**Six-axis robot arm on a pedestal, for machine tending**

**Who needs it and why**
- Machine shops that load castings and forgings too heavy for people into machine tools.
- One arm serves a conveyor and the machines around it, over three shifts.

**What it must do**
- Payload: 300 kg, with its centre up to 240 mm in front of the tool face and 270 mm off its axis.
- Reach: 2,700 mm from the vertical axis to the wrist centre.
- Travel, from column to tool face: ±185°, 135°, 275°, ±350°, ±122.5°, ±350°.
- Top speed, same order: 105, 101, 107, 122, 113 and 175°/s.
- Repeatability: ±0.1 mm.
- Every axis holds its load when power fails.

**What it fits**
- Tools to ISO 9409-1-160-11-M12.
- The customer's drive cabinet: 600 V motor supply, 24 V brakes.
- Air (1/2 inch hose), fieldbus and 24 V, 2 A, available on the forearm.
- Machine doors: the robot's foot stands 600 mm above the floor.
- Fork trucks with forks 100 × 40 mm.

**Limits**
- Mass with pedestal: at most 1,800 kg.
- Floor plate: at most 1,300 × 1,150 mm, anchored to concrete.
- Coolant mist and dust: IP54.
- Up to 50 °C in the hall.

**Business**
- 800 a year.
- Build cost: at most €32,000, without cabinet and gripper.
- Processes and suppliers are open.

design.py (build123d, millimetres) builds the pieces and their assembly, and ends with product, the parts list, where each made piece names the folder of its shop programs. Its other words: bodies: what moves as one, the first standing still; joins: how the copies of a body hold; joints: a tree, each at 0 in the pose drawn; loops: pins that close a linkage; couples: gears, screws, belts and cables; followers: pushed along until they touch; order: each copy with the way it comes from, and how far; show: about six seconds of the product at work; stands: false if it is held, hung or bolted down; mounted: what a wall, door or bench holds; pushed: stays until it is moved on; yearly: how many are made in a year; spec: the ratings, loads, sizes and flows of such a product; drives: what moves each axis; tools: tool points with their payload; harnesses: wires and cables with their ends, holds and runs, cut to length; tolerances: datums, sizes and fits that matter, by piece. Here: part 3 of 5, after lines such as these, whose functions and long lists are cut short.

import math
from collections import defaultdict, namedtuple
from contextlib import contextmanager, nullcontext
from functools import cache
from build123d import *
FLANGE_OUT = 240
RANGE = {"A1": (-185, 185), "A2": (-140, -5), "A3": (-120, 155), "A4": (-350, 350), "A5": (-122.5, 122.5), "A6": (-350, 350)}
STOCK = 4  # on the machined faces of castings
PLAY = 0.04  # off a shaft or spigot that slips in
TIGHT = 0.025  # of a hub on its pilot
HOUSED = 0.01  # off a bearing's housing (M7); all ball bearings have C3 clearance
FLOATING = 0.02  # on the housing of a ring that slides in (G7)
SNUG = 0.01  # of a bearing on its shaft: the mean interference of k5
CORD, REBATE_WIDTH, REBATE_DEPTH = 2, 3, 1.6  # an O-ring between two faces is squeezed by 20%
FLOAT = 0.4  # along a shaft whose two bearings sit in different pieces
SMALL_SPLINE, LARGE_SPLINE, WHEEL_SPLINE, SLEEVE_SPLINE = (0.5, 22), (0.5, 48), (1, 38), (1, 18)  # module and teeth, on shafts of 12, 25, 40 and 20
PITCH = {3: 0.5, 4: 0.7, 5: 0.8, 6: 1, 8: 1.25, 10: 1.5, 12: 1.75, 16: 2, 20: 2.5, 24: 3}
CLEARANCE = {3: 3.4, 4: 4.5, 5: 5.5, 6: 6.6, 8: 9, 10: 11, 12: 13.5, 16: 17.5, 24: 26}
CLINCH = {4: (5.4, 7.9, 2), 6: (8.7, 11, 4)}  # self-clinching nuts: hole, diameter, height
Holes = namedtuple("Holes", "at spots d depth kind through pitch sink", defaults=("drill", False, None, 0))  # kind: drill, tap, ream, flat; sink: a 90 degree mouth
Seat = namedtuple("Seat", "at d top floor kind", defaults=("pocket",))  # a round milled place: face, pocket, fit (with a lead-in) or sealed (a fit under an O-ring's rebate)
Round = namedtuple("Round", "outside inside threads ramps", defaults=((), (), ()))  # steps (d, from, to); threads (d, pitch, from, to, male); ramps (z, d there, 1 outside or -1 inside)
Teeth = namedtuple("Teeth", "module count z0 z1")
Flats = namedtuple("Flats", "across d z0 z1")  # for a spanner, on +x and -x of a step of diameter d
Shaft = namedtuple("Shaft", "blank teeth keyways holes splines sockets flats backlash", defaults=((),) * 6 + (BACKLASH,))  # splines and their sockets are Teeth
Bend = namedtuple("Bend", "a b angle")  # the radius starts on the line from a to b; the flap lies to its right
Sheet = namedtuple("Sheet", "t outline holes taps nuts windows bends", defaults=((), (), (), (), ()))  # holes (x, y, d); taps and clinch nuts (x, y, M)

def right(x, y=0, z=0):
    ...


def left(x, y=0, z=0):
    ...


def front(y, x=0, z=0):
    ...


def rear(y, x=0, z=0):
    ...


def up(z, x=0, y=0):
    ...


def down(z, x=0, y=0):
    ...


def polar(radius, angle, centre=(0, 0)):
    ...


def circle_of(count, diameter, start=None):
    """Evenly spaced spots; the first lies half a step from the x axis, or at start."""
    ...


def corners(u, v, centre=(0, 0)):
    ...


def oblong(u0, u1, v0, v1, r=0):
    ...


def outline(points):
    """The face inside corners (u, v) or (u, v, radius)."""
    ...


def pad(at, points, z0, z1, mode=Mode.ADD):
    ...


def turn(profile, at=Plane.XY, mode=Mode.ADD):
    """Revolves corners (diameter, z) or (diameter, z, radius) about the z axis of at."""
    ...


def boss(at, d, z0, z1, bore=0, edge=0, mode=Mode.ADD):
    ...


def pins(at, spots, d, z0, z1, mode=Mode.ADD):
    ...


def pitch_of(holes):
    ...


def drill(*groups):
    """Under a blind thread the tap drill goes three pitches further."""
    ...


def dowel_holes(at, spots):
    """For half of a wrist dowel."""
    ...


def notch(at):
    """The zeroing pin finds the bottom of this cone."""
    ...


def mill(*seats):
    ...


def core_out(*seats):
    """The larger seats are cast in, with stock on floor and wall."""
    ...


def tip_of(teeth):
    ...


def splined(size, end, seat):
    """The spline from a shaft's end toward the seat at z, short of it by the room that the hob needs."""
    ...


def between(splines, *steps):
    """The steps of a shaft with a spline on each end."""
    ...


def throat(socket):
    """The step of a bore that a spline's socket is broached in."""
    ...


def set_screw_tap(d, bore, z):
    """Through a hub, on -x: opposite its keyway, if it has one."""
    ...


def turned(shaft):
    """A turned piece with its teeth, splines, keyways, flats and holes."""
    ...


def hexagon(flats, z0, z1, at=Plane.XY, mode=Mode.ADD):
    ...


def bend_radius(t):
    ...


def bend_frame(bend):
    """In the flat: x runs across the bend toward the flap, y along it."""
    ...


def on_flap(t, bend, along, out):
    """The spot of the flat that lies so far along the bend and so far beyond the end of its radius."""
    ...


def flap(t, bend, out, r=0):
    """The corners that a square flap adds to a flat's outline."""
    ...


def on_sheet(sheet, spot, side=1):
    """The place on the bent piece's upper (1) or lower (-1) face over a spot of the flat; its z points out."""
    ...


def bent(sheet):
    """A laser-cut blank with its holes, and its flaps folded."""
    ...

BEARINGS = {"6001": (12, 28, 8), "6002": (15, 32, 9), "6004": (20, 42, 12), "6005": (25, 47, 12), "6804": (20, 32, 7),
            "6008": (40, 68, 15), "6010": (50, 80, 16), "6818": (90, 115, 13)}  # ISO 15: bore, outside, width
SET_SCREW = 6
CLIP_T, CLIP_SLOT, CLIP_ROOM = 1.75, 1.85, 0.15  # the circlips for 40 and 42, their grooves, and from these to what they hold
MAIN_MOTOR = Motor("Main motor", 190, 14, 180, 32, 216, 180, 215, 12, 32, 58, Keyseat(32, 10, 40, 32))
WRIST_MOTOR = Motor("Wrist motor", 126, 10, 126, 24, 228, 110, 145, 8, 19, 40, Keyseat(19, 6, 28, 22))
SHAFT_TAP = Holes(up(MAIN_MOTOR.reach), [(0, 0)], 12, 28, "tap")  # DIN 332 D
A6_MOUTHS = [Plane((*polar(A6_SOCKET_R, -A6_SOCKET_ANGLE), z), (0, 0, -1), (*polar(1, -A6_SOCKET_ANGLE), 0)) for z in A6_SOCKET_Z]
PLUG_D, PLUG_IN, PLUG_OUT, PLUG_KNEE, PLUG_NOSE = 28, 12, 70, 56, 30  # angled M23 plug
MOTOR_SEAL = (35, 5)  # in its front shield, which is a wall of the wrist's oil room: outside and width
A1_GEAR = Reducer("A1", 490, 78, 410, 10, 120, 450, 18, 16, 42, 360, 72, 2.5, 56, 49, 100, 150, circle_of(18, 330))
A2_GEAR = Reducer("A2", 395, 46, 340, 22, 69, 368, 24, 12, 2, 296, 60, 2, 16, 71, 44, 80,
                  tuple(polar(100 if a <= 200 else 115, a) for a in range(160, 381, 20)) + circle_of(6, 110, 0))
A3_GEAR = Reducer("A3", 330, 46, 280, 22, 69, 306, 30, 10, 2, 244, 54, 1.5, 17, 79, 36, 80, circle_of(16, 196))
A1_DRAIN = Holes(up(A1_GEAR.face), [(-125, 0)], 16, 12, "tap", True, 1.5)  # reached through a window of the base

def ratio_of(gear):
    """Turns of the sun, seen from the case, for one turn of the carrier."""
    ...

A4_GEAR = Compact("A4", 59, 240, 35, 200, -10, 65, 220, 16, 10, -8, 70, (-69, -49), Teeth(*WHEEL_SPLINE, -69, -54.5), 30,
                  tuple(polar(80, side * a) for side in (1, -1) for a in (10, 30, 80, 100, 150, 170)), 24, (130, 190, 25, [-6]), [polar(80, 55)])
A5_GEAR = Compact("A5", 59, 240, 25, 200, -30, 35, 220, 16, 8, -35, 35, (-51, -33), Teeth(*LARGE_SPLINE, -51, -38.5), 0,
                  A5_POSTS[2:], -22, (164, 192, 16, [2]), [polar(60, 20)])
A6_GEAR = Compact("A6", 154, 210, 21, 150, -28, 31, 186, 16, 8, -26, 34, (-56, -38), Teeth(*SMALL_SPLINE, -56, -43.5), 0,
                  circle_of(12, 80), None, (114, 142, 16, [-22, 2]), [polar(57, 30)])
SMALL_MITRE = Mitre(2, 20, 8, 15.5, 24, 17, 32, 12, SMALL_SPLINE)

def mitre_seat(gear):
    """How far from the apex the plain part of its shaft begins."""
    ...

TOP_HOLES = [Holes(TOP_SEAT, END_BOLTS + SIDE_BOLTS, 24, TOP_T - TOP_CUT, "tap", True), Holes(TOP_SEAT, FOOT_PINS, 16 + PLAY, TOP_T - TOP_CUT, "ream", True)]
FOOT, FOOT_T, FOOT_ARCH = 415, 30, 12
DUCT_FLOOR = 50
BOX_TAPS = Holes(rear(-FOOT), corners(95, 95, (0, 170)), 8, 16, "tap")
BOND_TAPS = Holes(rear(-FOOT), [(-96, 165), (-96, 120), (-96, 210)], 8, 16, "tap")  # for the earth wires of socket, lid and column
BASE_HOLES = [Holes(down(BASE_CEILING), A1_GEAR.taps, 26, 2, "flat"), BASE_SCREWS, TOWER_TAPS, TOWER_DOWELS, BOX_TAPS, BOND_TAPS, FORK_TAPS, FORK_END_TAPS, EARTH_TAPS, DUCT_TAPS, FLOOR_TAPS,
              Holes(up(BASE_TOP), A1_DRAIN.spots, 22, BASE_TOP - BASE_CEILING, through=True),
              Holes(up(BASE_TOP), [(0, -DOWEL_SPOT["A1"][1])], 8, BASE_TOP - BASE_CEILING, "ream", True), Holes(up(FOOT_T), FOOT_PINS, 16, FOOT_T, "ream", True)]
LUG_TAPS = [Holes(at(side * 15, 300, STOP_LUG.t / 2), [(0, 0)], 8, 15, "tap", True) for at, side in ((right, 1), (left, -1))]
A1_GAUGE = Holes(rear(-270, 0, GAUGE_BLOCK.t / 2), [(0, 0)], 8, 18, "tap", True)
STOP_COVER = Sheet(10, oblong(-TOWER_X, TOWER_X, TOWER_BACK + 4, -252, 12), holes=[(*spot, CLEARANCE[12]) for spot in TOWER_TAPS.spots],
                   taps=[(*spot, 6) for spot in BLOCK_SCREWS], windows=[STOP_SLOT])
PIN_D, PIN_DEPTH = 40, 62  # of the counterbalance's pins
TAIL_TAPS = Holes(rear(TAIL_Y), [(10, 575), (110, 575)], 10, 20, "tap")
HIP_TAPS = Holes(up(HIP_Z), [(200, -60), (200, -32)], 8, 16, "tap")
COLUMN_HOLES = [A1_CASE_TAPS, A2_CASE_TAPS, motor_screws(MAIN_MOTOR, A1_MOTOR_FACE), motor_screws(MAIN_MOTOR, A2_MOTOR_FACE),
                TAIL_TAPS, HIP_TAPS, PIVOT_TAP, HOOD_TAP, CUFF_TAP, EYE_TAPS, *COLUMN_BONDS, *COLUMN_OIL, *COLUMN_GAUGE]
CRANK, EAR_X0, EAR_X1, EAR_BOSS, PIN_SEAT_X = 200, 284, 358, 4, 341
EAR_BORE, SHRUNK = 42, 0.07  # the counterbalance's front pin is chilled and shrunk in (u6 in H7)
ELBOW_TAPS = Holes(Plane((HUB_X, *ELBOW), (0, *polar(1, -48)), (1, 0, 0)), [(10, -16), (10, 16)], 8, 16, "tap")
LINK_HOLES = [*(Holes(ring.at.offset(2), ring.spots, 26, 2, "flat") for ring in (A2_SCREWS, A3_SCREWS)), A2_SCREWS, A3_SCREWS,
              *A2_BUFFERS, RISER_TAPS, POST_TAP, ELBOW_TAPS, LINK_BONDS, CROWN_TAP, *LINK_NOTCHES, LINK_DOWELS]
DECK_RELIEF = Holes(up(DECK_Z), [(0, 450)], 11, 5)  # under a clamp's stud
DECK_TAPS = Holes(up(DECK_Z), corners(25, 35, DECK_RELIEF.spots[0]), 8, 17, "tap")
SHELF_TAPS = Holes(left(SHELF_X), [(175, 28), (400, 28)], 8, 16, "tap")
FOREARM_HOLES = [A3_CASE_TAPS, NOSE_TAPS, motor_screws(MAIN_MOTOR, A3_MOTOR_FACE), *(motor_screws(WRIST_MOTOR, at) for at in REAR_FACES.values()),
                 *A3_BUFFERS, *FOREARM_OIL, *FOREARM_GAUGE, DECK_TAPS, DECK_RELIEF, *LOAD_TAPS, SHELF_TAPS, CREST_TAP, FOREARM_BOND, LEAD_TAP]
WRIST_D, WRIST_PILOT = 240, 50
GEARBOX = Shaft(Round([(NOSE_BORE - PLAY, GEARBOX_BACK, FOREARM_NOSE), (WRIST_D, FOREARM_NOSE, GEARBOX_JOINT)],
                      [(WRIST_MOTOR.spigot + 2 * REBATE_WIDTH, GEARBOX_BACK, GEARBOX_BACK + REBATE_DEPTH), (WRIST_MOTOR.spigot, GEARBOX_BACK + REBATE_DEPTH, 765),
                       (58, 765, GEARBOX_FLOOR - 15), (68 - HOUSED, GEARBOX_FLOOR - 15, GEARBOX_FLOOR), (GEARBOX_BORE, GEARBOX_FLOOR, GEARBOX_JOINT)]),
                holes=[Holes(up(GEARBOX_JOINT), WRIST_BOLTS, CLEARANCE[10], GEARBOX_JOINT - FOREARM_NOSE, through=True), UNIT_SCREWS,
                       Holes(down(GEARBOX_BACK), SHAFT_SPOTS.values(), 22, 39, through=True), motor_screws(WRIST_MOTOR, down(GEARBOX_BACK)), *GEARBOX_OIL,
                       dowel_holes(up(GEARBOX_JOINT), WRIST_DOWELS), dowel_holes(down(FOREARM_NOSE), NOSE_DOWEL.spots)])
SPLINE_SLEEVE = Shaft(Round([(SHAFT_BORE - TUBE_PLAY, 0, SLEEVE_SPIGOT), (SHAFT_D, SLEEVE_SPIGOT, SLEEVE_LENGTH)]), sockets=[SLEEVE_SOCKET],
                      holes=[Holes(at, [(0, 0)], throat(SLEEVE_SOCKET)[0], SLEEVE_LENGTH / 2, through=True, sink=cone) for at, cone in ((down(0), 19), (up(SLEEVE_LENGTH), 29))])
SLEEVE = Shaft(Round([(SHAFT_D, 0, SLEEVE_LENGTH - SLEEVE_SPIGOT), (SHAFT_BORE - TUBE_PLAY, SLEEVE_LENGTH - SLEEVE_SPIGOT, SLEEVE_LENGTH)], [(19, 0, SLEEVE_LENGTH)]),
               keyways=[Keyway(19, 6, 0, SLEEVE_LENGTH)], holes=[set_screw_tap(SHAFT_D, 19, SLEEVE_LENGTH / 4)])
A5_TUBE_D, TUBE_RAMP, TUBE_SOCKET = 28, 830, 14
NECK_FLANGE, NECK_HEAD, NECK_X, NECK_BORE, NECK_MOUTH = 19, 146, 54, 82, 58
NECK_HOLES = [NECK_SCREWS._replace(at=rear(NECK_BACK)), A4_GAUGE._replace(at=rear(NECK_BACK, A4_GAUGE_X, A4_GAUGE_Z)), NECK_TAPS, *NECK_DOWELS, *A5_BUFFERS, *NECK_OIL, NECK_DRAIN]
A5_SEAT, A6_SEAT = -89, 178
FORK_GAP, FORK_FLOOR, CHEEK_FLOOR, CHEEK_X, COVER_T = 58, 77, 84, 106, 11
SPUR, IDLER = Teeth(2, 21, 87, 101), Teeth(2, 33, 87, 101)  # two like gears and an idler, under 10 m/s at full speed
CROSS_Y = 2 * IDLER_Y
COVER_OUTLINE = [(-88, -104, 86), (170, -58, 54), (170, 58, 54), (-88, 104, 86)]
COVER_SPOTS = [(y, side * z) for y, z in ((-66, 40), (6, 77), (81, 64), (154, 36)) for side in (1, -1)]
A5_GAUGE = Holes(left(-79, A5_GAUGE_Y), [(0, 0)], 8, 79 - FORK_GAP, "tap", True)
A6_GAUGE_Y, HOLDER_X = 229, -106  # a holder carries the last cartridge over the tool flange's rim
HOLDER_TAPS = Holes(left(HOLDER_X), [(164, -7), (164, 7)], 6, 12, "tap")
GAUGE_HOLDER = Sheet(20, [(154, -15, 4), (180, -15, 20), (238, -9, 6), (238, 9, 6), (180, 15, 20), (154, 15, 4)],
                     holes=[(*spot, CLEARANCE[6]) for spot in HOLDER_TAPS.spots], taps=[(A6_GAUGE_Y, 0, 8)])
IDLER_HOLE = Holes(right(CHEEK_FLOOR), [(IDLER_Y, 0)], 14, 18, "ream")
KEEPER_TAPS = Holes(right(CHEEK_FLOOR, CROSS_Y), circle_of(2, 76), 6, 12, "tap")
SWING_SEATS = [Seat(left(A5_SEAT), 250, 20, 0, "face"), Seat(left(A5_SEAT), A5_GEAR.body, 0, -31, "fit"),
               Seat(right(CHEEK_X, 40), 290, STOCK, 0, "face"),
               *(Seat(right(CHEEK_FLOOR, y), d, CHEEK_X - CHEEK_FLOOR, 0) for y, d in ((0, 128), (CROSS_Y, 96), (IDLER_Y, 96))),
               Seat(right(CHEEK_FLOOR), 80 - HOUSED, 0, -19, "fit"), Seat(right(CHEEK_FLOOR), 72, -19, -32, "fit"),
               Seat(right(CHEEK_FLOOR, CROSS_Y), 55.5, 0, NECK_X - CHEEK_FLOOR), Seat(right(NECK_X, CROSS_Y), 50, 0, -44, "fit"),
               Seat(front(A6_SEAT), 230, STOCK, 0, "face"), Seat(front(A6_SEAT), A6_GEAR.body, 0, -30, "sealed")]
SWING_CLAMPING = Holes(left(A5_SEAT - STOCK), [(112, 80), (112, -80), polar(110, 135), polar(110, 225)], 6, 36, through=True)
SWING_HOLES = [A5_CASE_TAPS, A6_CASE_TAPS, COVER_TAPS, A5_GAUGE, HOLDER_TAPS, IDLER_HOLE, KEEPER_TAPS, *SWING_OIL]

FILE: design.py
@cache
def swing_casting():
    with BuildPart() as ring:  # carries the fifth axis' reducer
        pad(right(0), [(-120, -120, 119), (45, -120, 200), (165, -70), (165, 70), (45, 120, 200), (-120, 120, 119)], A5_SEAT - STOCK, -FORK_GAP)
        boss(left(-FORK_GAP), A5_GEAR.body - 2 * STOCK, 0, 40, mode=Mode.SUBTRACT)
    with BuildPart() as room:
        turn([(0, 86), (40, 86, 8), (100, 120, 20), (A6_GEAR.body - 2 * STOCK, 142, 6), (A6_GEAR.body - 2 * STOCK, 160), (0, 160)], front(0))
        boss(right(0, CROSS_Y), 72, 30, 90, mode=Mode.SUBTRACT)
        boss(right(0, CROSS_Y), 42, 0, CHEEK_X)
    with BuildPart() as casting:
        turn([(0, FORK_FLOOR), (40, FORK_FLOOR, 10), (128, 110, 40), (210, 150, 12), (210, A6_SEAT + STOCK), (0, A6_SEAT + STOCK)], front(0))
        pad(right(0), [(FORK_FLOOR, -20, 8), (150, -62), (150, 62), (FORK_FLOOR, 20, 8)], -FORK_GAP - 2, FORK_GAP + 2)
        add(ring.part)
        pad(A5_GAUGE.at, [(20, -26), (-13, -12, 10), (-13, 12, 10), (20, 26)], -A5_GAUGE.depth, 0)
        pad(HOLDER_TAPS.at, oblong(153, 176, -16, 16, 4), -8, 0)
        pad(right(0), COVER_OUTLINE, FORK_GAP, CHEEK_X + STOCK)
        add(room.part, mode=Mode.SUBTRACT)
        core_out(*SWING_SEATS)
        pins(left(A5_SEAT), circle_of(4, 226, 10), 14, 0, A5_SEAT - HOLDER_X)  # rests, which are milled off
    return casting.part


def make_swing_housing():
    casting = swing_casting()
    with BuildPart() as housing:
        add(casting)
        mill(*SWING_SEATS)
        drill(*SWING_HOLES, SWING_CLAMPING)
    return housing.part


def make_gauge_holder():
    return bent(GAUGE_HOLDER)


COVER_SEATS = [Seat(down(0), 32 - HOUSED, 0, -7, "fit"), Seat(down(0), 27, -7, -8), Seat(down(0, CROSS_Y), 27, 0, -3)]
COVER_HOLES = [Holes(up(COVER_T), COVER_SPOTS, 11, 5, "flat"), Holes(up(COVER_T), COVER_SPOTS, CLEARANCE[6], COVER_T, through=True)]
COVER_EDGE = 3
COVER_GROOVE = [(-68.5, -79.5, 68), (160.5, -45.2, 52), (160.5, 45.2, 52), (-68.5, 79.5, 68)]  # its middle


def make_wrist_cover():
    with BuildPart() as cover:
        pad(Plane.XY, COVER_OUTLINE, 0, COVER_T)
        chamfer(cover.faces().sort_by(Axis.Z)[-1].edges(), COVER_EDGE)
        mill(*COVER_SEATS)
        drill(*COVER_HOLES)
        with BuildSketch():
            add(outline(COVER_GROOVE))
            offset(amount=REBATE_WIDTH / 2)
            offset(amount=-REBATE_WIDTH, mode=Mode.SUBTRACT)
        extrude(amount=REBATE_DEPTH, mode=Mode.SUBTRACT)
    return cover.part


def make_cover_seal():
    path = up(REBATE_DEPTH / 2) * outline(COVER_GROOVE).outer_wire()
    with BuildPart() as seal:
        with BuildSketch(Plane(path @ 0, z_dir=path % 0)):
            Circle(CORD / 2)
        sweep(path=path)
    return seal.part


# The two cross shafts of the sixth axis, each in its cartridge; z is the distance from the wrist's middle plane
CARTRIDGE_END = 81
CARTRIDGE_FIT = 0.04  # pressed in (r6), it closes by up to 0.018; its seats are ground wider (G7), and each ring bears on its shoulder
CROSS_SEAL = (24, CARTRIDGE_END - 16, CARTRIDGE_END - 8)  # the seat of a seal, which parts the spur gears' oil from that of the mitre gears
CARTRIDGE = Shaft(Round([(50 + CARTRIDGE_FIT, SMALL_MITRE.back, NECK_X), (55, NECK_X, CARTRIDGE_END - 16), (50 + SNUG, CARTRIDGE_END - 16, CHEEK_FLOOR)],
                        [(28 + FLOATING, SMALL_MITRE.back, 40), (21, 40, CROSS_SEAL[1]), CROSS_SEAL, (28 + FLOATING, CARTRIDGE_END - 8, CHEEK_FLOOR)]))
# The light alloy's grip fades when warm, so a plate holds the front cartridge on its shoulder
CARTRIDGE_KEEPER = Sheet(2, [(side * u, side * v, r) for side in (1, -1) for u, v, r in ((9, -45, 6), (26, -14, 20), (26, 14, 20), (9, 45, 6))],
                         holes=[(0, 0, 30), *((*spot, CLEARANCE[6]) for spot in KEEPER_TAPS.spots)])
CROSS_SEATS = (mitre_seat(SMALL_MITRE), SPUR.z0 - 2)
CROSS_SPLINES = [splined(SMALL_SPLINE, *ends) for ends in zip((SMALL_MITRE.web, SPUR.z1 - 0.2), CROSS_SEATS)]
CROSS_SHAFT = Shaft(Round(between(CROSS_SPLINES, (12 + SNUG, CROSS_SEATS[0], 40), (16, 40, CARTRIDGE_END - 8), (12 + SNUG, CARTRIDGE_END - 8, CROSS_SEATS[1])),
                          ramps=[(40, 14.5, 1)]),
                    holes=[Holes(up(CROSS_SPLINES[1].z1), [(0, 0)], 5, 11, "tap")], splines=CROSS_SPLINES)
SPUR_SOCKET = Teeth(*SMALL_SPLINE, SPUR.z0, SPUR.z1)
A6_DRIVER = Shaft(Round([(tip_of(SPUR), SPUR.z0, SPUR.z1), (23, SPUR.z1, CHEEK_X - FLOAT), (20 + SNUG, CHEEK_X - FLOAT, CHEEK_X + 7)],
                        [throat(SPUR_SOCKET), (16.5, SPUR.z1, CHEEK_X + 7)]), [SPUR], sockets=[SPUR_SOCKET])
A6_DRIVEN = Shaft(Round([(tip_of(SPUR), SPUR.z0, SPUR.z1)], [throat(SPUR_SOCKET)]), [SPUR], sockets=[SPUR_SOCKET])
IDLER_SEAT = IDLER.z1 - BEARINGS["6004"][2]
IDLER_END, IDLER_GROOVE = CHEEK_X - 1, (44.5, IDLER.z1 + CLIP_ROOM, IDLER.z1 + CLIP_ROOM + CLIP_SLOT)  # its bearing lies between a shoulder and a circlip
A6_IDLER = Shaft(Round([(tip_of(IDLER), IDLER.z0, IDLER.z1), (52, IDLER.z1, IDLER_END)], [(38, IDLER.z0, IDLER_SEAT), (42 - HOUSED, IDLER_SEAT, IDLER_END)]), [IDLER])
IDLER_PIN = Shaft(Round([(IDLER_HOLE.d + TIGHT, CHEEK_FLOOR - 17, CHEEK_FLOOR), (20 + SNUG, CHEEK_FLOOR, IDLER.z1), (25, IDLER.z1, CHEEK_X - FLOAT)]))  # the cover keeps it in

# Tool flange to ISO 9409-1-160-11-M12; z = 0 lies on the reducer's output
FLANGE_T = FLANGE_OUT - A6_SEAT - A6_GEAR.out1
FLANGE_SCREWS = Holes(up(10), A6_GEAR.taps, CLEARANCE[10], 10, through=True)
FLANGE_SPOTS = circle_of(12, 160, -90)
TOOL_FLANGE = Shaft(Round([(190, 0, 6), (200, 6, FLANGE_T)], [(WRIST_PILOT, 0, 10), (100, 10, FLANGE_T)]),
                    holes=[FLANGE_SCREWS, Holes(up(FLANGE_T), FLANGE_SPOTS[1:], 12, FLANGE_T, "tap", True), Holes(up(FLANGE_T), FLANGE_SPOTS[:1], 12, FLANGE_T, "ream", True),
                           notch(left(-100, 0, A6_GAUGE_Y - A6_SEAT - A6_GEAR.out1)), dowel_holes(down(0), [(u, -v) for u, v in A6_GEAR.dowels])])


def make_cartridge():
    return turned(CARTRIDGE)


def make_cartridge_keeper():
    return bent(CARTRIDGE_KEEPER)


def make_cross_shaft():
    return turned(CROSS_SHAFT)


def make_a6_driving_gear():
    return turned(A6_DRIVER)


def make_a6_driven_gear():
    return turned(A6_DRIVEN)


def make_a6_idler():
    blank = turned(A6_IDLER)
    with BuildPart() as idler:
        add(blank)
        boss(Plane.XY, *IDLER_GROOVE, mode=Mode.SUBTRACT)
    return idler.part


def make_idler_pin():
    return turned(IDLER_PIN)


def make_tool_flange():
    return turned(TOOL_FLANGE)


# ================================================================ counterbalance
# z runs along the rod: from the rear pin for the cylinder's pieces, from the front pin for the rod's.
# The stroke of 224 pushes 0.41 l of oil against 1.84 l of nitrogen, which is charged to 160 bar at 20 C: 213 bar once it has cooled,
# 257 after a fast stroke, and 298 after a fast stroke at 55 C. The rod pulls with 29, 39, 47 and 54 kN
BURST_BAR = 350  # of the bursting disc; cylinder and accumulators bear it
BORE, GLAND_SEAT, GLAND_THREAD, ROD_D, BARREL_D, COLLAR_D = 60, 62, 68, 36, 74, 86
EYE_D, EYE_WIDTH, EYE_FLAT, EYE_STUD = 114, 50, 53, 27
PIN_LENGTH, PIN_HEAD = PIN_DEPTH + EYE_WIDTH + 2, 6
BARREL_Z = (66, 392)
MANIFOLD_Z, MANIFOLD_T, MANIFOLD_REACH, FLASK_OFFSET = 320, 40, 136, 104
PORT_Z = 29  # the oil way, above the manifold's rear face
# The port opens into the gland's wider seat, so the piston's seal never crosses it; with the forward buffer squeezed flat,
# it is still open, and the piston is 4 short of the gland
BORE_END, GLAND_FACE, SEAT_END = (BARREL_Z[1] - depth for depth in (49, 39, 24))
PISTON_Z, PISTON_BODY, PISTON_LENGTH, PISTON_GROOVE = -532, 28, 38, (50, 15, 23)  # at dead centre its seal stays clear of the breather's hole
SPIGOT_D, SPIGOT_Z, SPIGOT_GROOVE = 26, 26, (29.1, 30, 34.2)  # the piston's hub is centred on the rod, with an O-ring and a back-up ring
ROD_NECK = (34, -EYE_FLAT - 30, -EYE_FLAT)  # its flats stay clear of the seals' lips
RUN_OUT = 3  # of a thread before its shoulder; the mouth of its mate is bored out so deep
# The M24 threads are drawn to 300 N m (78 kN) and locked by set screws; the gland to 750 N m (69 kN), with threadlocker
EYE_LOCK = Holes(down(-EYE_WIDTH / 2), [(EYE_FLAT - 15, 0)], SET_SCREW, EYE_WIDTH / 2 - 10, "tap", True)
EYE = Shaft(Round([(EYE_D, -EYE_WIDTH / 2, EYE_WIDTH / 2)], [(50 - TIGHT, -EYE_WIDTH / 2, EYE_WIDTH / 2)]),
            holes=[Holes(right(EYE_FLAT), [(0, 0)], 24.5, RUN_OUT, "flat"), Holes(right(EYE_FLAT - RUN_OUT), [(0, 0)], 24, EYE_STUD + 2, "tap", True, 2), EYE_LOCK])
# A screw through the rear pin draws it into the column; that of the crank pin holds the cap behind the front eye
BALANCER_PIN = Shaft(Round([(PIN_D - PLAY, -PIN_LENGTH, 0), (56, 0, PIN_HEAD)]), holes=[Holes(up(PIN_HEAD), [(0, 0)], CLEARANCE[10], PIN_LENGTH + PIN_HEAD, through=True)])
EAR_DEPTH = PIN_SEAT_X - EAR_X0 + EAR_BOSS
CRANK_PIN = BALANCER_PIN._replace(blank=Round([(PIN_D - PLAY, -PIN_LENGTH, -EAR_DEPTH), (EAR_BORE + SHRUNK, -EAR_DEPTH, 0), BALANCER_PIN.blank.outside[-1]]))
PIN_CAP = Sheet(10, [(*spot, 3) for spot in circle_of(6, 64)], taps=[(0, 0, 10)])
BREATHER_TAP = Holes(left(-BARREL_D / 2, 0, 80), [(0, 0)], 6, 8, "tap", True)  # vents the room behind the piston
GLAND_GROOVE, GLAND_CORD, BACKUP_T = (57.2, GLAND_FACE + 4, GLAND_FACE + 9.4), 3, 1.4  # for an O-ring and its back-up ring
ROD_GROOVE = (46, BARREL_Z[1] - 8, BARREL_Z[1])  # holds the rod seal on both sides
BARREL = Shaft(Round([(BARREL_D, *BARREL_Z)],
                     [(BORE, BARREL_Z[0], BORE_END), (GLAND_SEAT, BORE_END, SEAT_END), (GLAND_THREAD, SEAT_END, BARREL_Z[1] - RUN_OUT), (GLAND_THREAD + 0.5, BARREL_Z[1] - RUN_OUT, BARREL_Z[1])],
                     [(GLAND_THREAD, 2, BARREL_Z[1] - RUN_OUT, BARREL_Z[1] - 20, False)], [(BORE_END, GLAND_SEAT, -1), (SEAT_END, GLAND_SEAT + 2.2, -1)]),
               holes=[Holes(right(BARREL_D / 2, 0, MANIFOLD_Z + PORT_Z), [(0, 0)], 8, BARREL_D, through=True), BREATHER_TAP])
# It is welded into the barrel; its shoulder is faced to suit, so that the eye seats square to the manifold
END_PLUG = Shaft(Round([(24, EYE_FLAT - EYE_STUD, EYE_FLAT), (50, EYE_FLAT, 55), (COLLAR_D, 55, BARREL_Z[0]), (BORE - 2 * PLAY, BARREL_Z[0], BARREL_Z[0] + 2)],
                       threads=[(24, 2, EYE_FLAT - EYE_STUD, EYE_FLAT - RUN_OUT, True)]))
GLAND_COLLAR = (COLLAR_D, BARREL_Z[1], BARREL_Z[1] + 12)
GLAND = Shaft(Round([(GLAND_SEAT - 2 * PLAY, GLAND_FACE, GLAND_GROOVE[1]), GLAND_GROOVE, (GLAND_SEAT - 2 * PLAY, GLAND_GROOVE[2], BARREL_Z[1] - 17),
                     (GLAND_THREAD, BARREL_Z[1] - 17, BARREL_Z[1]), GLAND_COLLAR, (58, GLAND_COLLAR[2], BARREL_Z[1] + 26)],
                    [(46, GLAND_FACE, GLAND_FACE + 8), (ROD_D + 2 * PLAY, GLAND_FACE + 8, BARREL_Z[1] + 21), (44, BARREL_Z[1] + 21, BARREL_Z[1] + 26)],
                    [(GLAND_THREAD, 2, BARREL_Z[1] - 17, BARREL_Z[1] - RUN_OUT, True)]), flats=[Flats(75, *GLAND_COLLAR)])
PISTON_ROD = Shaft(Round([(24, PISTON_Z, PISTON_Z + SPIGOT_Z), (SPIGOT_D - PLAY, PISTON_Z + SPIGOT_Z, PISTON_Z + PISTON_LENGTH), (ROD_D, PISTON_Z + PISTON_LENGTH, ROD_NECK[1]),
                          ROD_NECK, (24, -EYE_FLAT, EYE_STUD - EYE_FLAT)],
                         threads=[(24, 2, PISTON_Z, PISTON_Z + SPIGOT_Z - RUN_OUT, True), (24, 2, EYE_STUD - EYE_FLAT, RUN_OUT - EYE_FLAT, True)],
                         ramps=[(PISTON_Z + SPIGOT_Z, 24, 1), (ROD_NECK[1], ROD_NECK[0], 1)]), flats=[Flats(30, ROD_NECK[0], -EYE_FLAT - 26, -EYE_FLAT - 6)])
PISTON_LOCK = set_screw_tap(BORE, 22, 6)
PISTON = Shaft(Round([(BORE - 2 * PLAY, 0, PISTON_GROOVE[1]), PISTON_GROOVE, (BORE - 2 * PLAY, PISTON_GROOVE[2], PISTON_BODY), (42, PISTON_BODY, PISTON_LENGTH)],
                     [(24, 0, SPIGOT_Z - RUN_OUT), (SPIGOT_D, SPIGOT_Z - RUN_OUT, PISTON_LENGTH)], [(24, 2, 0, SPIGOT_Z - RUN_OUT, False)]),
               holes=[Holes(down(0), circle_of(4, 42), 8, 8), PISTON_LOCK])  # for a face spanner
MANIFOLD_OUTLINE = [(side * u, side * v, r) for side in (1, -1) for u, v, r in
                    ((MANIFOLD_REACH, -22, 4), (MANIFOLD_REACH, 22, 4), (48, 22, 12), (24, 48, 30), (-24, 48, 30), (-48, 22, 12))]
FLASK_PORTS = Holes(down(0), [(-FLASK_OFFSET, 0), (FLASK_OFFSET, 0)], 18, 17, "tap", False, 1.5)
WAY_PLUGS = [Holes(at(side * MANIFOLD_REACH, 0, PORT_Z), [(0, 0)], 10, 10, "tap", False, 1) for at, side in ((right, 1), (left, -1))]
GAUGE_PORT = Holes(rear(-22, -78, PORT_Z), [(0, 0)], 10, 11, "tap", False, 1)
FILL_PORT = Holes(rear(-22, 72, PORT_Z), [(0, 0)], 10, 11, "tap", False, 1)
DISC_PORT = Holes(front(22, 72, PORT_Z), [(0, 0)], 10, 11, "tap", False, 1)  # it blows toward the column
SIDE_PORTS = {"Pressure gauge": GAUGE_PORT, "Fill valve": FILL_PORT, "Bursting disc": DISC_PORT}
MANIFOLD_SEAT = Seat(down(0), BARREL_D + 0.1, 0, -MANIFOLD_T - 0.5, "fit")
COLLAR_Z = (286, 306)
BARREL_COLLAR = Shaft(Round([(96, *COLLAR_Z)], [(BARREL_D + 0.3, *COLLAR_Z)]))
MANIFOLD_HOLES = [FLASK_PORTS, Holes(down(0), FLASK_PORTS.spots, 16.5, PORT_Z + 1), *(Holes(port.at, port.spots, 9, 25) for port in SIDE_PORTS.values()), *WAY_PLUGS,
                  *(Holes(plug.at, [(0, 0)], 8, MANIFOLD_REACH - 35, through=True) for plug in WAY_PLUGS), *SIDE_PORTS.values()]


def make_balancer_eye():
    blank = turned(EYE)
    with BuildPart() as eye:
        add(blank)
        pad(right(EYE_FLAT), oblong(-30, 30, -30, 30), 0, 10, Mode.SUBTRACT)
    return eye.part


def make_balancer_pin():
    return turned(BALANCER_PIN)


def make_crank_pin():
    return turned(CRANK_PIN)


def make_pin_cap():
    return bent(PIN_CAP)


def make_barrel():
    return turned(BARREL)


def make_barrel_collar():
    return turned(BARREL_COLLAR)


def make_end_plug():
    return turned(END_PLUG)


def make_rod_gland():
    blank = turned(GLAND)
    with BuildPart() as gland:
        add(blank)
        boss(Plane.XY, *ROD_GROOVE, mode=Mode.SUBTRACT)
    return gland.part


def make_backup_ring(bore, d):
    with BuildPart() as ring:
        boss(Plane.XY, d, 0, BACKUP_T, bore)
        pad(right(d / 2), [(-2.1, 0), (-1.9, 0), (2.1, BACKUP_T), (1.9, BACKUP_T)], -5, 1, Mode.SUBTRACT)  # its scarf
    return ring.part


def make_piston_rod():
    return turned(PISTON_ROD)


def make_piston():
    blank = turned(PISTON)
    with BuildPart() as piston:
        add(blank)
        boss(Plane.XY, *SPIGOT_GROOVE, mode=Mode.SUBTRACT)
    return piston.part


def make_manifold():
    with BuildPart() as manifold:
        pad(Plane.XY, MANIFOLD_OUTLINE, 0, MANIFOLD_T)
        mill(MANIFOLD_SEAT)
        drill(*MANIFOLD_HOLES)
    return manifold.part


def make_accumulator():
    with BuildPart() as flask:
        turn([(0, -14), (18, -14), (18, 0), (34, 0), (34, 34), (100, 46, 45), (130, 92, 70), (130, 138, 70), (100, 184, 45), (30, 196), (30, 210, 3), (0, 210)])
        hexagon(41, 0, 16)
        boss(Plane.XY, 132, 112, 118)  # weld seam
        turn([(0, -14), (6, -14), (6, 40), (92, 53, 40), (116, 94, 64), (116, 136, 64), (92, 177, 40), (0, 190)], mode=Mode.SUBTRACT)
    return flask.part


def make_pressure_gauge():
    with BuildPart() as gauge:
        boss(Plane.XY, 10, -9, 0)
        hexagon(17, 0, 27)
        boss(Plane.XY, 63, 27, 54, edge=3)
        boss(Plane.XY, 54, 52, 54, mode=Mode.SUBTRACT)
    return gauge.part


def make_breather():
    with BuildPart() as breather:
        boss(Plane.XY, 6, -6, 0)
        hexagon(14, 0, 6)
        boss(Plane.XY, 24, 6, 28, edge=8)
    return breather.part


def make_bursting_disc():
    with BuildPart() as plug:
        boss(Plane.XY, 10, -9, 0)
        hexagon(19, 0, 14)
        boss(Plane.XY, 5, -9, 5, mode=Mode.SUBTRACT)
        boss(Plane.XY, 8, 5.5, 14, mode=Mode.SUBTRACT)
    return plug.part


def make_fill_valve():
    with BuildPart() as valve:
        boss(Plane.XY, 10, -9, 0)
        hexagon(17, 0, 8)
        boss(Plane.XY, 19, 8, 28, edge=2)
    return valve.part


# ================================================================ connector box; its flats are drawn as seen from behind
BOX_T, BOX_FACE = 3, -570
BOX_BACK = [(-206, 41.5), (206, 41.5), (173, 325.5), (-173, 325.5)]
BOX_FLAP = -FOOT - BOX_FACE - 2 * BOX_T - bend_radius(BOX_T)
BOARD_SIZE, BOARD_T, BOARD_SPOT, STANDOFF = (190, 90), 1.6, (40, 258), 12
# The board lies in a sealed metal case; each cable enters it by a gland that also grips its screen
CASE_X_HALF, CASE_Y_HALF, CASE_WALL, CASE_BOSS, CASE_RIM, CASE_TOP = 110, 60, 3, 8, 50, 55
CASE_EARS = corners(116, 35)
CASE_LID_TAPS = Holes(up(CASE_RIM), corners(CASE_X_HALF - 7, CASE_Y_HALF - 7), 4, 10, "tap")
GLAND_HEIGHT, GLAND_BORE = 20, 5.6
LID_EARTH, SPARE_SCREWS = (-172, 205), [(-106, 322), (-66, 176)]
BOARD_HOLES = corners(89, 39) + ((0, 39), (0, -39))
RESOLVER_HEADERS, DATA_HEADER = {axis: (28 * k - 70, -30) for k, axis in enumerate(RANGE)}, (-74, 30)
BOARD_TAPS = Holes(up(CASE_BOSS), BOARD_HOLES, 3, 5, "tap")
GLAND_TAPS = Holes(up(CASE_TOP), [(x, y - 1.5) for x, y in (*RESOLVER_HEADERS.values(), DATA_HEADER)], 12, CASE_TOP - CASE_RIM, "tap", True, 1.5)
DATA_NETS = ("+24V", "GND", "TX_P", "TX_N", "RX_P", "RX_N")
MOTOR_SOCKET, SIGNAL_SOCKET, DATA_SOCKET, BUS_SOCKET, AIR_INLET = (-136, 259), (36, 274), (-88, 194), (150, 205), (-28, 92)
LID_BLANKS, PANEL_BLANKS = [(-82, 295), (-82, 251)], corners(25, 22, (123, 276))
PLATE_BLANKS, SPARE_BLANK, GROMMET = [(x, 92) for x in range(21, 181, 52)], (-84, 141), (98, 207, 9)
FOAM_T, FOAM_GAP = 4, 2.7  # a strip between the roof's edge and the lid keeps drips off the board
PLATE_SCREWS = [(-48, 66), (188, 66), (170, 322), (-48, 322)]
PANEL_SCREWS = [(62, 122), (111, 122)]
# Rectangular plugs: outside, cut-out, screws and their pattern, height of the hood, the cable's gland
Hood = namedtuple("Hood", "name width length cut screw screws height gland")
MOTOR_HOOD = Hood("Motor", 44, 120, (35, 112), 4, corners(16, 65), 74, 50)  # size 24 B
SIGNAL_HOOD = Hood("Signal", 34, 63, (22, 57), 3, corners(8.75, 35), 66, 30)  # size 10 A
HOOD_BASE, GLAND_SLANT = 28, 30
BULKHEADS = {"Data socket": (28, 25, 70), "Angle socket": (22, 20, 34, True), "Air fitting": (34, 28, 34)}  # flats, nose, length


def edge_bend(a, b, angle, out=0, short=2):
    """The bend along the edge from a to b, short of each corner and moved outward by out."""
    frame = bend_frame(Bend(a, b, angle))
    return Bend(*(tuple(frame.from_local_coords((out, along)))[:2] for along in (short, math.dist(a, b) - short)), angle)


def box_flap(bend, out, short):
    """A wall, widened beyond its radius so that the corners close."""
    length, more = math.dist(bend.a, bend.b), short + 3.7
    return bend.a, *(on_flap(BOX_T, bend, *spot) for spot in ((0, 1), (-more, 1), (-more, out), (length + more, out), (length + more, 1), (length, 1))), bend.b


def cut_out(hood, spot):
    return [(*corner, 2) for corner in corners(hood.cut[0] / 2, hood.cut[1] / 2, spot)]


def spare_places(spots):
    """The holes for round sockets with square flanges, which blanking plugs shut."""
    return [hole for spot in spots for hole in ((*spot, 32.5), *((*corner, 3.2) for corner in corners(15, 15, spot)))]


def hood_screws(hood, spot):
    return [(spot[0] + u, spot[1] + v, hood.screw) for u, v in hood.screws]


BOX_RELIEFS = (24, 2, 2, 2)  # the floor is folded last, between the leaning sides
BOX_BENDS = [edge_bend(a, b, 90, short=short) for a, b, short in zip(BOX_BACK, BOX_BACK[1:] + BOX_BACK[:1], BOX_RELIEFS)]
LID_BENDS = [edge_bend(BOX_BACK[k], BOX_BACK[(k + 1) % 4], -90, BOX_T) for k in (1, 3)]
LID_SCREWS = [on_flap(BOX_T, bend, along, 18) for bend in LID_BENDS for along in (22, 260)]
BOX = Sheet(BOX_T, [corner for bend, gap, relief in zip(BOX_BENDS, (0.5, 4.5, FOAM_GAP, 4.5), BOX_RELIEFS) for corner in box_flap(bend, BOX_FLAP - gap, relief)],
            holes=[(*spot, CLEARANCE[8]) for spot in (*BOX_TAPS.spots, *BOND_TAPS.spots)],
            taps=[(BOARD_SPOT[0] + u, BOARD_SPOT[1] + v, 3) for u, v in CASE_EARS],
            nuts=[(*on_flap(BOX_T, bend, along, BOX_FLAP - bend_radius(BOX_T) - 18), 6) for bend in BOX_BENDS[1::2] for along in (22, 260)],
            windows=[oblong(-82, 82, DUCT_FLOOR + 8, 188, 20)], bends=BOX_BENDS)
BOX_LID = Sheet(BOX_T, [(-208, 34), (208, 34), *flap(BOX_T, LID_BENDS[0], 30, 4), (174, 336), (-174, 336), *flap(BOX_T, LID_BENDS[1], 30, 4)],
                holes=spare_places(LID_BLANKS) + [(*spot, CLEARANCE[6]) for spot in LID_SCREWS] + [(*DATA_SOCKET, 16.5), (*SPARE_BLANK, 25.5)],
                nuts=[(*spot, 6) for spot in (*PLATE_SCREWS, LID_EARTH)] + [(*spot, 4) for spot in SPARE_SCREWS] + hood_screws(MOTOR_HOOD, MOTOR_SOCKET),
                windows=[[(-52, 75, 6), (197, 75, 6), (172, 302, 6), (160, 318, 4), (76, 318, 4), (68, 313, 4), (-52, 313, 6)], cut_out(MOTOR_HOOD, MOTOR_SOCKET)], bends=LID_BENDS)
CONNECTOR_PLATE = Sheet(BOX_T, [(-60, 54, 3), (208, 54, 3), (180, 334, 3), (-60, 334, 3)],
                        holes=[(*spot, 25.5) for spot in PLATE_BLANKS] + [(*spot, CLEARANCE[6]) for spot in PLATE_SCREWS] + [(*AIR_INLET, 16.5)],
                        nuts=[(*spot, 6) for spot in PANEL_SCREWS], windows=[[(-35, 150, 6), (171, 150, 6), (171, 302, 6), (160, 319, 4), (-35, 319, 6)]])
DRESS_PANEL = Sheet(BOX_T, [(-58, 142, 4), (22, 142, 6), (22, 111, 14), (150, 111, 14), (184, 150, 14), (178, 333, 3), (-58, 333, 3)],
                    holes=spare_places(PANEL_BLANKS) + [(*spot, CLEARANCE[6]) for spot in PANEL_SCREWS + PLATE_SCREWS[2:]] + [(*BUS_SOCKET, 16.5), GROMMET]
                    + [(*spot, 3.2) for spot in ((-43, 246), (-3, 246), (143, 168))],
                    taps=hood_screws(SIGNAL_HOOD, SIGNAL_SOCKET), windows=[cut_out(SIGNAL_HOOD, SIGNAL_SOCKET)])


def make_connector_box():
    return bent(BOX)


def make_box_lid():
    return bent(BOX_LID)


def make_connector_plate():
    return bent(CONNECTOR_PLATE)


def make_dress_panel():
    return bent(DRESS_PANEL)


def resolver_nets(axis):
    return "EXC_P", "EXC_N", f"{axis}_SIN", "VMID", f"{axis}_COS", "VMID", f"{axis}_TEMP", "GND"


def make_resolver_board():
    with BuildPart() as board:
        pad(Plane.XY, corners(BOARD_SIZE[0] / 2, BOARD_SIZE[1] / 2), 0, BOARD_T)
        pins(Plane.XY, BOARD_HOLES, 3.2, 0, BOARD_T, Mode.SUBTRACT)
    return board.part


def case_outline(inset=0):
    return oblong(inset - CASE_X_HALF, CASE_X_HALF - inset, inset - CASE_Y_HALF, CASE_Y_HALF - inset, 8 - inset)


def make_board_case():
    with BuildPart() as case:
        pad(Plane.XY, case_outline(), 0, CASE_RIM)
        pad(Plane.XY, oblong(-122, 122, -42, 42, 4), 0, CASE_WALL)
        pad(Plane.XY, case_outline(CASE_WALL), CASE_WALL, CASE_RIM, Mode.SUBTRACT)
        pins(Plane.XY, CASE_LID_TAPS.spots, 12, CASE_WALL, CASE_RIM)
        pins(Plane.XY, BOARD_HOLES, 7, CASE_WALL, CASE_BOSS)
        drill(CASE_LID_TAPS, BOARD_TAPS, Holes(up(CASE_WALL), CASE_EARS, CLEARANCE[3], CASE_WALL, through=True))
    return case.part


def make_case_lid():
    """Its gasket is foamed into it, and is not drawn apart"""
    with BuildPart() as lid:
        pad(Plane.XY, case_outline(), CASE_RIM, CASE_TOP)
        drill(GLAND_TAPS, Holes(up(CASE_TOP), CASE_LID_TAPS.spots, CLEARANCE[4], CASE_TOP - CASE_RIM, through=True))
    return lid.part


def make_screen_gland():
    with BuildPart() as gland:
        boss(Plane.XY, 12, -GLAND_TAPS.depth, GLAND_HEIGHT, edge=2)
        hexagon(14, 0, 4)
        hexagon(14, 8, GLAND_HEIGHT - 4)
        boss(Plane.XY, GLAND_BORE, -GLAND_TAPS.depth, GLAND_HEIGHT, mode=Mode.SUBTRACT)
    return gland.part


def make_standoff():
    with BuildPart() as standoff:
        hexagon(5.5, 0, STANDOFF)
        boss(Plane.XY, 3, -BOX_T, 0)
        boss(up(STANDOFF), 3, -7, 0, mode=Mode.SUBTRACT)
    return standoff.part


def make_blanking_plug(d):
    with BuildPart() as plug:
        turn([(0, 0), (d - 5, 0), (d - 5, -8), (d, -8), (d, 0), (d + 7, 0), (d + 7, 3, 1.5), (0, 3)])
    return plug.part


def make_grommet():
    d = GROMMET[2]
    with BuildPart() as grommet:
        turn([(0, 1), (d - 3, 1), (d - 3, -BOX_T - 2), (d, -BOX_T - 2), (d + 2, -BOX_T), (d, -BOX_T), (d, 0), (d + 3, 0), (d + 3, 2, 1), (0, 2)])
    return grommet.part


def make_foam_strip():
    with BuildPart() as strip:
        pad(Plane.XY, corners(172, 3), 0, FOAM_T)
    return strip.part

def make_hood_socket(hood):
    with BuildPart() as socket:
        pad(Plane.XY, oblong(-hood.width / 2, hood.width / 2, -hood.length / 2 - 10, hood.length / 2 + 10, 4), 0, 4)
        pad(Plane.XY, oblong(-hood.width / 2, hood.width / 2, -hood.length / 2, hood.length / 2, 6), 0, HOOD_BASE)
        pad(Plane.XY, corners(hood.cut[0] / 2 - 1, hood.cut[1] / 2 - 2), -8, 0)  # contact insert
        pad(Plane.XY, oblong(-hood.width / 2 - 4, hood.width / 2 + 4, -hood.length / 3, hood.length / 3, 2), 12, HOOD_BASE - 4)  # locking lever
        pins(right(0, 0, 18), [(side * (hood.length / 3 - 6), 0) for side in (1, -1)], 7, -hood.width / 2 - 7, hood.width / 2 + 7)  # its rivets
        if hood is SIGNAL_HOOD:  # its grip
            pad(Plane.XY, oblong(-hood.width / 2 - 4, -hood.width / 2 - 1, -hood.length / 3, hood.length / 3), 22, 56)
            pad(Plane.XY, oblong(-hood.width / 2 - 12, -hood.width / 2 - 1, -hood.length / 3, hood.length / 3), 53, 56)
        pins(Plane.XY, hood.screws, CLEARANCE[hood.screw], 0, 4, Mode.SUBTRACT)
    return socket.part


def hood_gland(hood):
    """The mouth of the hood's gland, which looks down and back."""
    way = Vector(0, *polar(1, 180 - GLAND_SLANT))
    return Plane(Vector(0, 0.3 * hood.height - hood.length / 2, HOOD_BASE + 0.56 * hood.height) + way * 0.75 * hood.gland, (1, 0, 0), way)


def make_hood(hood):
    half, top, mouth = hood.length / 2, HOOD_BASE + hood.height, hood_gland(hood)
    with BuildPart() as shell:
        pad(right(0), [(-half, HOOD_BASE), (half, HOOD_BASE), (half, top, 5), (hood.height * math.tan(math.radians(GLAND_SLANT)) - half, top, 5)], -hood.width / 2, hood.width / 2)
        boss(mouth, 0.8 * hood.gland, -0.9 * hood.gland, 0, edge=3)
        hexagon(hood.gland, -0.45 * hood.gland, -0.2 * hood.gland, mouth)
    return shell.part


def make_data_socket():
    """Its square plug is latched by a clip on each side."""
    flats, nose, length = BULKHEADS["Data socket"]
    with BuildPart() as socket:
        boss(Plane.XY, 16, -16, 0)
        pad(Plane.XY, [(*spot, 3) for spot in corners(flats / 2, flats / 2)], 0, 10)
        pad(Plane.XY, [(*spot, 4) for spot in corners(nose / 2, nose / 2)], 10, length - 22)
        pad(Plane.XY, corners(nose / 2 + 2, 6), 14, 38)
        pins(right(0), [(0, 18), (0, 34)], 5, -nose / 2 - 5, nose / 2 + 5)
        hexagon(20, length - 22, length - 10)
        boss(Plane.XY, 19, length - 10, length, edge=2)
    return socket.part


def make_bulkhead(flats, nose, length, angled=False):
    """A socket or hose fitting that a lock nut holds in a panel."""
    with BuildPart() as fitting:
        boss(Plane.XY, 16, -16, 0)
        hexagon(flats, 0, 10)
        boss(Plane.XY, nose, 10, length, edge=2)
        if angled:
            boss(right(0, 0, length - nose / 2 - 2), nose - 4, 0, 22)
    return fitting.part


# ================================================================ brackets of harness and dress pack
BRACKET_T = 6
WING_SCREWS = [(148, 400), (148, 452)]
TAIL_BEND, WING_BEND = Bend((-34, 622), (-34, 556), -45), Bend((240, 375), (240, 485), -45)
ELBOW_BEND, SHELF_BEND = Bend((-31, 30), (-31, -30), 90), Bend((150, 10), (430, 10), 90)
TAIL_BRACKET = Sheet(BRACKET_T, [(-32, 352, 4), (131, 352, 4), (131, 382), (166, 382, 4), (166, 470, 4), (131, 470), (131, 596, 8), (0, 622, 8), *flap(BRACKET_T, TAIL_BEND, 96, 12), (-32, 556)],
                     holes=[(*spot, CLEARANCE[10]) for spot in TAIL_TAPS.spots] + [(*spot, CLEARANCE[8]) for spot in (*WING_SCREWS, (-4, 503))],
                     taps=[(*on_flap(BRACKET_T, TAIL_BEND, 33, 68), 10), (-20, 503, 6)], bends=[TAIL_BEND])
WING_BRACKET = Sheet(BRACKET_T, [(132, 375, 4), WING_BEND.a, on_flap(BRACKET_T, WING_BEND, 0, 30), (*on_flap(BRACKET_T, WING_BEND, 50, 88), 12),
                                 (*on_flap(BRACKET_T, WING_BEND, 110, 88), 12), WING_BEND.b, (132, 485, 4)],
                     holes=[(*spot, CLEARANCE[8]) for spot in WING_SCREWS], taps=[(*on_flap(BRACKET_T, WING_BEND, 84, 58), 10)], bends=[WING_BEND])
HIP_BRACKET = Sheet(BRACKET_T, [(184, -76, 6), (480, -76, 12), (480, -16, 12), (400, -16, 20), (400, 92, 12), (350, 92, 12), (350, -16, 20), (184, -16, 6)],
                    holes=[(*spot, CLEARANCE[8]) for spot in HIP_TAPS.spots], taps=[(452, -46, 10), (375, 70, 10)])
ELBOW_BRACKET = Sheet(BRACKET_T, [(26, -30, 6), (26, 30, 6), ELBOW_BEND.a, *((*on_flap(BRACKET_T, ELBOW_BEND, *spot), 8) for spot in ((0, 40), (70, 94), (122, 94), (122, 48), (60, 28))), ELBOW_BEND.b],
                      holes=[(*spot, CLEARANCE[8]) for spot in ELBOW_TAPS.spots], taps=[(*on_flap(BRACKET_T, ELBOW_BEND, 98, 70), 10)], bends=[ELBOW_BEND])
DECK_BRACKET = Sheet(10, [(-42, 398, 8), (60, 398, 20), (100, 330, 10), (146, 330, 10), (146, 380, 20), (50, 502, 10), (-42, 502, 8)],
                     holes=[(*spot, CLEARANCE[8]) for spot in DECK_TAPS.spots], taps=[(122, 352, 10), (*DECK_RELIEF.spots[0], 10)])
SHELF_SOCKETS = [on_flap(BOX_T, SHELF_BEND, *spot) for spot in ((178, 48), (212, 28))]
SHELF_AIR = on_flap(BOX_T, SHELF_BEND, 22, 34)
MODULE_SCREWS = [on_flap(BOX_T, SHELF_BEND, along, 56) for along in (62, 138)]
INTERFACE_PLATE = Sheet(BOX_T, [SHELF_BEND.a, *((*on_flap(BOX_T, SHELF_BEND, *spot), 4) for spot in ((0, 14), (-16, 44), (55, 83), (238, 83), (335, 24), (335, 12), (280, 12))), SHELF_BEND.b, (430, 46, 8), (150, 46, 8)],
                        holes=[(*spot, CLEARANCE[8]) for spot in SHELF_TAPS.spots] + [(*spot, 16.5) for spot in (*SHELF_SOCKETS, SHELF_AIR)]
                        + [(*on_flap(BOX_T, SHELF_BEND, *spot), d) for *spot, d in ((246, 56, 26), (282, 34, 24), (248, 26, 16), (215, 66, 14), (152, 22, 12))],
                        nuts=[(*spot, 4) for spot in MODULE_SCREWS], bends=[SHELF_BEND])


def make_tail_bracket():
    return bent(TAIL_BRACKET)


def make_wing_bracket():
    return bent(WING_BRACKET)


def make_hip_bracket():
    return bent(HIP_BRACKET)


def make_elbow_bracket():
    return bent(ELBOW_BRACKET)


def make_deck_bracket():
    return bent(DECK_BRACKET)


def make_interface_plate():
    return bent(INTERFACE_PLATE)


MODULE_PORTS = [rear(-36, u, 16) for u in (-18, 6)]


def make_fieldbus_module():
    with BuildPart() as module:
        pad(Plane.XY, oblong(-44, 44, -25, 25, 5), 0, 6)
        pad(Plane.XY, oblong(-32, 32, -25, 25, 5), 0, 32)
        for port in MODULE_PORTS:
            boss(port, 12, -12, 0)
        pins(Plane.XY, [(-38, 0), (38, 0)], CLEARANCE[4], 0, 6, Mode.SUBTRACT)
    return module.part


# ================================================================ list of pieces
ORANGE, DARK, PALE, BLACK, STEEL = "#e2602f paint", "#45484b paint", "#c8c6bd paint", "#202327 paint", "bright steel"
PIECES, PLACES, BODIES = {}, defaultdict(list), defaultdict(list)
JOINS, JOINTS, COUPLES, LOOPS, ORDER = [], [], [], [], [[]]


def made(material, finish, *names):
    for name in names:
        PIECES[name] = {"folder": name.lower().replace(" ", "_"), "material": material, "finish": finish}


def bought(name, sold_as, finish=STEEL, material="alloy steel 42CrMo4", **more):
    PIECES[name] = {"bought": sold_as, "finish": finish, "material": material, **more}


def stud(d, length, pitch=None):
    return {"male": True, "d": d, "pitch": pitch or PITCH[d], "from": [0, 0, 0], "to": [0, 0, -length]}


def tapped(*groups):
    return [{"male": False, "d": holes.d, "pitch": pitch_of(holes), "from": list(holes.at.from_local_coords((u, v, 0))), "to": list(holes.at.from_local_coords((u, v, -holes.depth)))}
            for holes in groups if holes.kind == "tap" for u, v in holes.spots]


def sheet_taps(sheet):
    return [Holes(Plane(on_sheet(sheet, tap)), [(0, 0)], tap[2], sheet.t, "tap", True) for tap in sheet.taps]


made("ductile iron", DARK, "Base")
made("ductile iron", ORANGE, "Column", "Link arm", "Wrist neck")
made("aluminium A356", ORANGE, "Forearm", "Swing housing")
made("aluminium 6061-T6", ORANGE, "Wrist gearbox", "Bearing plate", "Wrist cover")
made("mild steel S235", PALE, "Pedestal top", "Pedestal face", "Pedestal side", "Pedestal sole")
made("mild steel S235", DARK, "Fork frame", "Fork rail", "Pin cap", "Gauge block", "Gauge holder", "Connector box", "Box lid", "Connector plate", "Dress panel",
     "Tail bracket", "Wing bracket", "Elbow bracket", "Deck bracket", "Interface plate")
made("wear steel 450 HB", DARK, "Stop lug")
made("alloy steel 42CrMo4", "blackened steel", "Stop pin")
made("alloy steel 42CrMo4", STEEL, "Centre gear", "A1 pinion", "A2 pinion", "A3 pinion", "A4 pinion", "A5 pinion", "A4 wheel", "A5 wheel",
     "A6 driving gear", "A6 driven gear", "A6 idler", "Idler pin", "A5 tube", "Cross shaft", "Spline sleeve")
made("bearing steel 100Cr6", STEEL, "Balancer pin", "Crank pin")
made("case-hardening steel 16MnCr5", STEEL, "A6 shaft")
made("steel C45", STEEL, "Cable tube", "Sleeve", "Cartridge")
made("structural steel S355", STEEL, "Connecting shaft")
made("steel C45", "blackened steel", "Tool flange")
made("steel C45", "chrome", "Piston rod")
made("ductile iron", "blackened steel", "Piston", "Rod gland")
made("structural steel S355", DARK, "Barrel", "Barrel collar", "End plug", "Manifold", "Balancer eye", "Hip bracket", "Stop cover")
made("galvanised steel DX51D", "zinc steel", "Base floor", "Cartridge keeper")
made("FR4", "green plastic", "Resolver board")

for name, groups in {"Base": BASE_HOLES, "Column": COLUMN_HOLES, "Link arm": LINK_HOLES, "Forearm": FOREARM_HOLES, "Wrist neck": NECK_HOLES,
                     "Swing housing": SWING_HOLES, "Manifold": MANIFOLD_HOLES, "Pedestal top": TOP_HOLES, "Stop lug": LUG_TAPS, "Gauge block": [A1_GAUGE]}.items():
    PIECES[name]["threads"] = tapped(*groups)
for name, sheet in {"Gauge holder": GAUGE_HOLDER, "Stop cover": STOP_COVER, "Connector box": BOX, "Pin cap": PIN_CAP,
                    "Dress panel": DRESS_PANEL, "Tail bracket": TAIL_BRACKET, "Wing bracket": WING_BRACKET, "Hip bracket": HIP_BRACKET,
                    "Elbow bracket": ELBOW_BRACKET, "Deck bracket": DECK_BRACKET}.items():
    PIECES[name]["threads"] = tapped(*sheet_taps(sheet))
for name, shaft in {"Wrist gearbox": GEARBOX, "Tool flange": TOOL_FLANGE, "Balancer eye": EYE, "Sleeve": SLEEVE,
                    "Spline sleeve": SPLINE_SLEEVE,
                    "Barrel": BARREL, "End plug": END_PLUG, "Rod gland": GLAND, "Piston rod": PISTON_ROD, "Piston": PISTON, "Cross shaft": CROSS_SHAFT}.items():
    PIECES[name]["threads"] = tapped(*shaft.holes) + [{"male": male, "d": d, "pitch": pitch, "from": [0, 0, z0], "to": [0, 0, z1]} for d, pitch, z0, z1, male in shaft.blank.threads]

MOTOR_PARTS = {"housing": (BLACK, "aluminium A356", 0.22), "stator": ("copper", "electrical steel M270-35A", 0.42), "rotor": (STEEL, "steel C45", 0.22),
               "bearing": (STEEL, "bearing steel 100Cr6", 0.01), "brake": ("blackened steel", "steel C45", 0.11), "resolver": ("brass", "electrical steel M270-35A", 0.01)}  # share of the mass
for motor, sold_as, grams in ((MAIN_MOTOR, "AC servo motor 600 V, 5.5 kW and 10 A at 3000 rpm, 30 N m at standstill, 75 N m peak, to 4500 rpm, with 24 V 40 N m holding brake and resolver", 25000),
                              (WRIST_MOTOR, "AC servo motor 600 V, 2.5 kW and 5 A at 3000 rpm, 9 N m at standstill, 22.5 N m peak, to 4500 rpm, with 24 V 12 N m holding brake and resolver, oil-tight flange and hardened seal track", 10500)):
    for part, (finish, material, share) in MOTOR_PARTS.items():
        bought(f"{motor.name} {part}", sold_as, finish, material, grams=round(grams * share))
PIECES["Main motor rotor"]["threads"] = tapped(SHAFT_TAP)
PLUG_THREAD = Holes(down(-PLUG_IN), [(0, 0)], 23, PLUG_IN, "tap", True, 1)
PIECES["A6 motor housing"] = {**PIECES["Wrist motor housing"], "threads": [{**thread, "male": True} for thread in tapped(*(PLUG_THREAD._replace(at=mouth) for mouth in A6_MOUTHS))]}
bought("A6 power plug", "angled M23 power plug, 6 poles 630 V 28 A, with long coupling sleeve", "nickel", "zinc", grams=140, threads=tapped(PLUG_THREAD))
bought("A6 resolver plug", "angled M23 signal plug, 12 poles 160 V 7 A, with long coupling sleeve", "nickel", "zinc", grams=130, threads=tapped(PLUG_THREAD))
bought("Plug grommet", "push-in rubber grommet 28 for a 44 mm hole", "black rubber", "rubber NBR")
for gear, rating, paint in ((A1_GEAR, "hollow, 6500 N m", ORANGE), (A2_GEAR, "7000 N m", ORANGE), (A3_GEAR, "6000 N m", ORANGE)):
    sold_as = f"two-stage cycloidal reducer {gear.d}, {ratio_of(gear):.0f} to 1, {rating}, with main bearings and seal"
    bought(f"{gear.axis} pin ring", sold_as, paint, "ductile iron")
    bought(f"{gear.axis} carrier", sold_as, "blackened steel", "ductile iron", threads=tapped(Holes(up(gear.face), gear.taps, 16, 26, "tap"), *[A1_DRAIN] * (gear is A1_GEAR)))
    bought(f"{gear.axis} lip seal", sold_as, "black rubber", "rubber FKM")
    for part in ("bearing outer", "bearing inner", "crank", "planet", "cycloid disc"):
        bought(f"{gear.axis} {part}", sold_as, STEEL, "bearing steel 100Cr6")
for gear, rating in ((A4_GEAR, "hollow, 1600 N m, tilting 3000 N m"), (A5_GEAR, "1700 N m"), (A6_GEAR, "1000 N m, tilting 1500 N m")):
    sold_as = f"compact cycloidal reducer {gear.d}, {gear.ratio} to 1, {rating}, with crossed roller bearing and seal"
    bought(f"{gear.axis} reducer case", sold_as, ORANGE, "ductile iron")
    bought(f"{gear.axis} reducer output", sold_as, "blackened steel", "ductile iron", threads=[] if gear is A5_GEAR else tapped(Holes(up(gear.out1), gear.taps, 10, 17, "tap")))
    bought(f"{gear.axis} reducer bearing", sold_as, STEEL, "bearing steel 100Cr6")
    bought(f"{gear.axis} reducer input", sold_as)
    if gear.discs:
        bought(f"{gear.axis} reducer disc", sold_as, STEEL, "bearing steel 100Cr6")
for size, (bore, d, width) in BEARINGS.items():
    for ring in ("inner", "outer"):
        bought(f"Bearing {size} {ring}", f"deep groove ball bearing {size} C3, {bore} x {d} x {width}", STEEL, "bearing steel 100Cr6")
SHAFT_SEALS = {90: (110, 12), 55: (72, 7), 45: (62, 8), 40: (50, 4), 30: (47, 7), 28: (40, 7), 22: MOTOR_SEAL, 20: (35, 7), 16: (24, 4), 12: (16, 3)}
for shaft, (d, width) in SHAFT_SEALS.items():
    bought(f"Shaft seal {shaft}", f"rotary shaft seal {shaft} x {d} x {width}, type A, fkm", "black rubber", "rubber FKM")
bought("Neck seal", f"rotary shaft seal {A5_TUBE_D} x {WRIST_PILOT} x 8, type A, fkm", "black rubber", "rubber FKM")
bought("End washer", "shaft end washer 5.3 x 15 x 1, hardened")
bought("Spacer", "ground spacer ring 12 x 16 x 6", material="bearing steel 100Cr6")
bought("Idler spacer", "ground spacer ring 20 x 25 x 5", material="bearing steel 100Cr6")
bought("Dowel", "ISO2338 8x24")
bought("Wrist dowel", "ISO2338 8x20")
bought("Locating pin", "ISO2338 16x50")
bought("Sword pin", "flat-sided locating pin 16 x 50, hardened and ground, seat s6, nose e6")
bought("Sword dowel", "flat-sided diamond dowel pin 8 x 20, hardened and ground, seat s6, nose e6")
bought("Set screw", "ISO4026 M6x6", "blackened steel")
bought("Toothed washer", "serrated lock washer DIN6798 A 8.4 x 15 x 0.8", "zinc steel", "spring steel")
bought("Nut M6", "ISO4032 M6", "zinc steel")
bought("Nut M8", "ISO4032 M8", "zinc steel")
bought("Lock nut M10", "ISO4035 M10", "zinc steel")
bought("Lock nut M16", "ISO4035 M16x1.5", "zinc steel")
for d in CLINCH:
    bought(f"Clinch nut M{d}", f"CLINCH M{d}", "zinc steel")
bought("Foot washer", "heavy washer DIN7349 25 x 50 x 10", DARK)
bought("Large mitre gear", "ground zerol mitre gear, module 2.5, 30 teeth, bore 25 splined, case hardened", material="case-hardening steel 16MnCr5")
bought("Small mitre gear", "ground zerol mitre gear, module 2, 20 teeth, bore 12 splined, case hardened", material="case-hardening steel 16MnCr5")
bought("Needle bearing", "drawn cup needle bearing HK1210 12 x 16 x 10", material="bearing steel 100Cr6")
bought("Eye bearing", "needle roller bearing NK40/20, 40 x 50 x 20", material="bearing steel 100Cr6")
bought("Thrust washer", "thrust washer AS1226 12 x 26 x 1", material="bearing steel 100Cr6")
bought("Thrust cage", "needle thrust bearing AXK1226 12 x 26 x 2", material="bearing steel 100Cr6")
bought("Thrust race", "thrust washer LS1226 12 x 26 x 2.75", material="bearing steel 100Cr6")
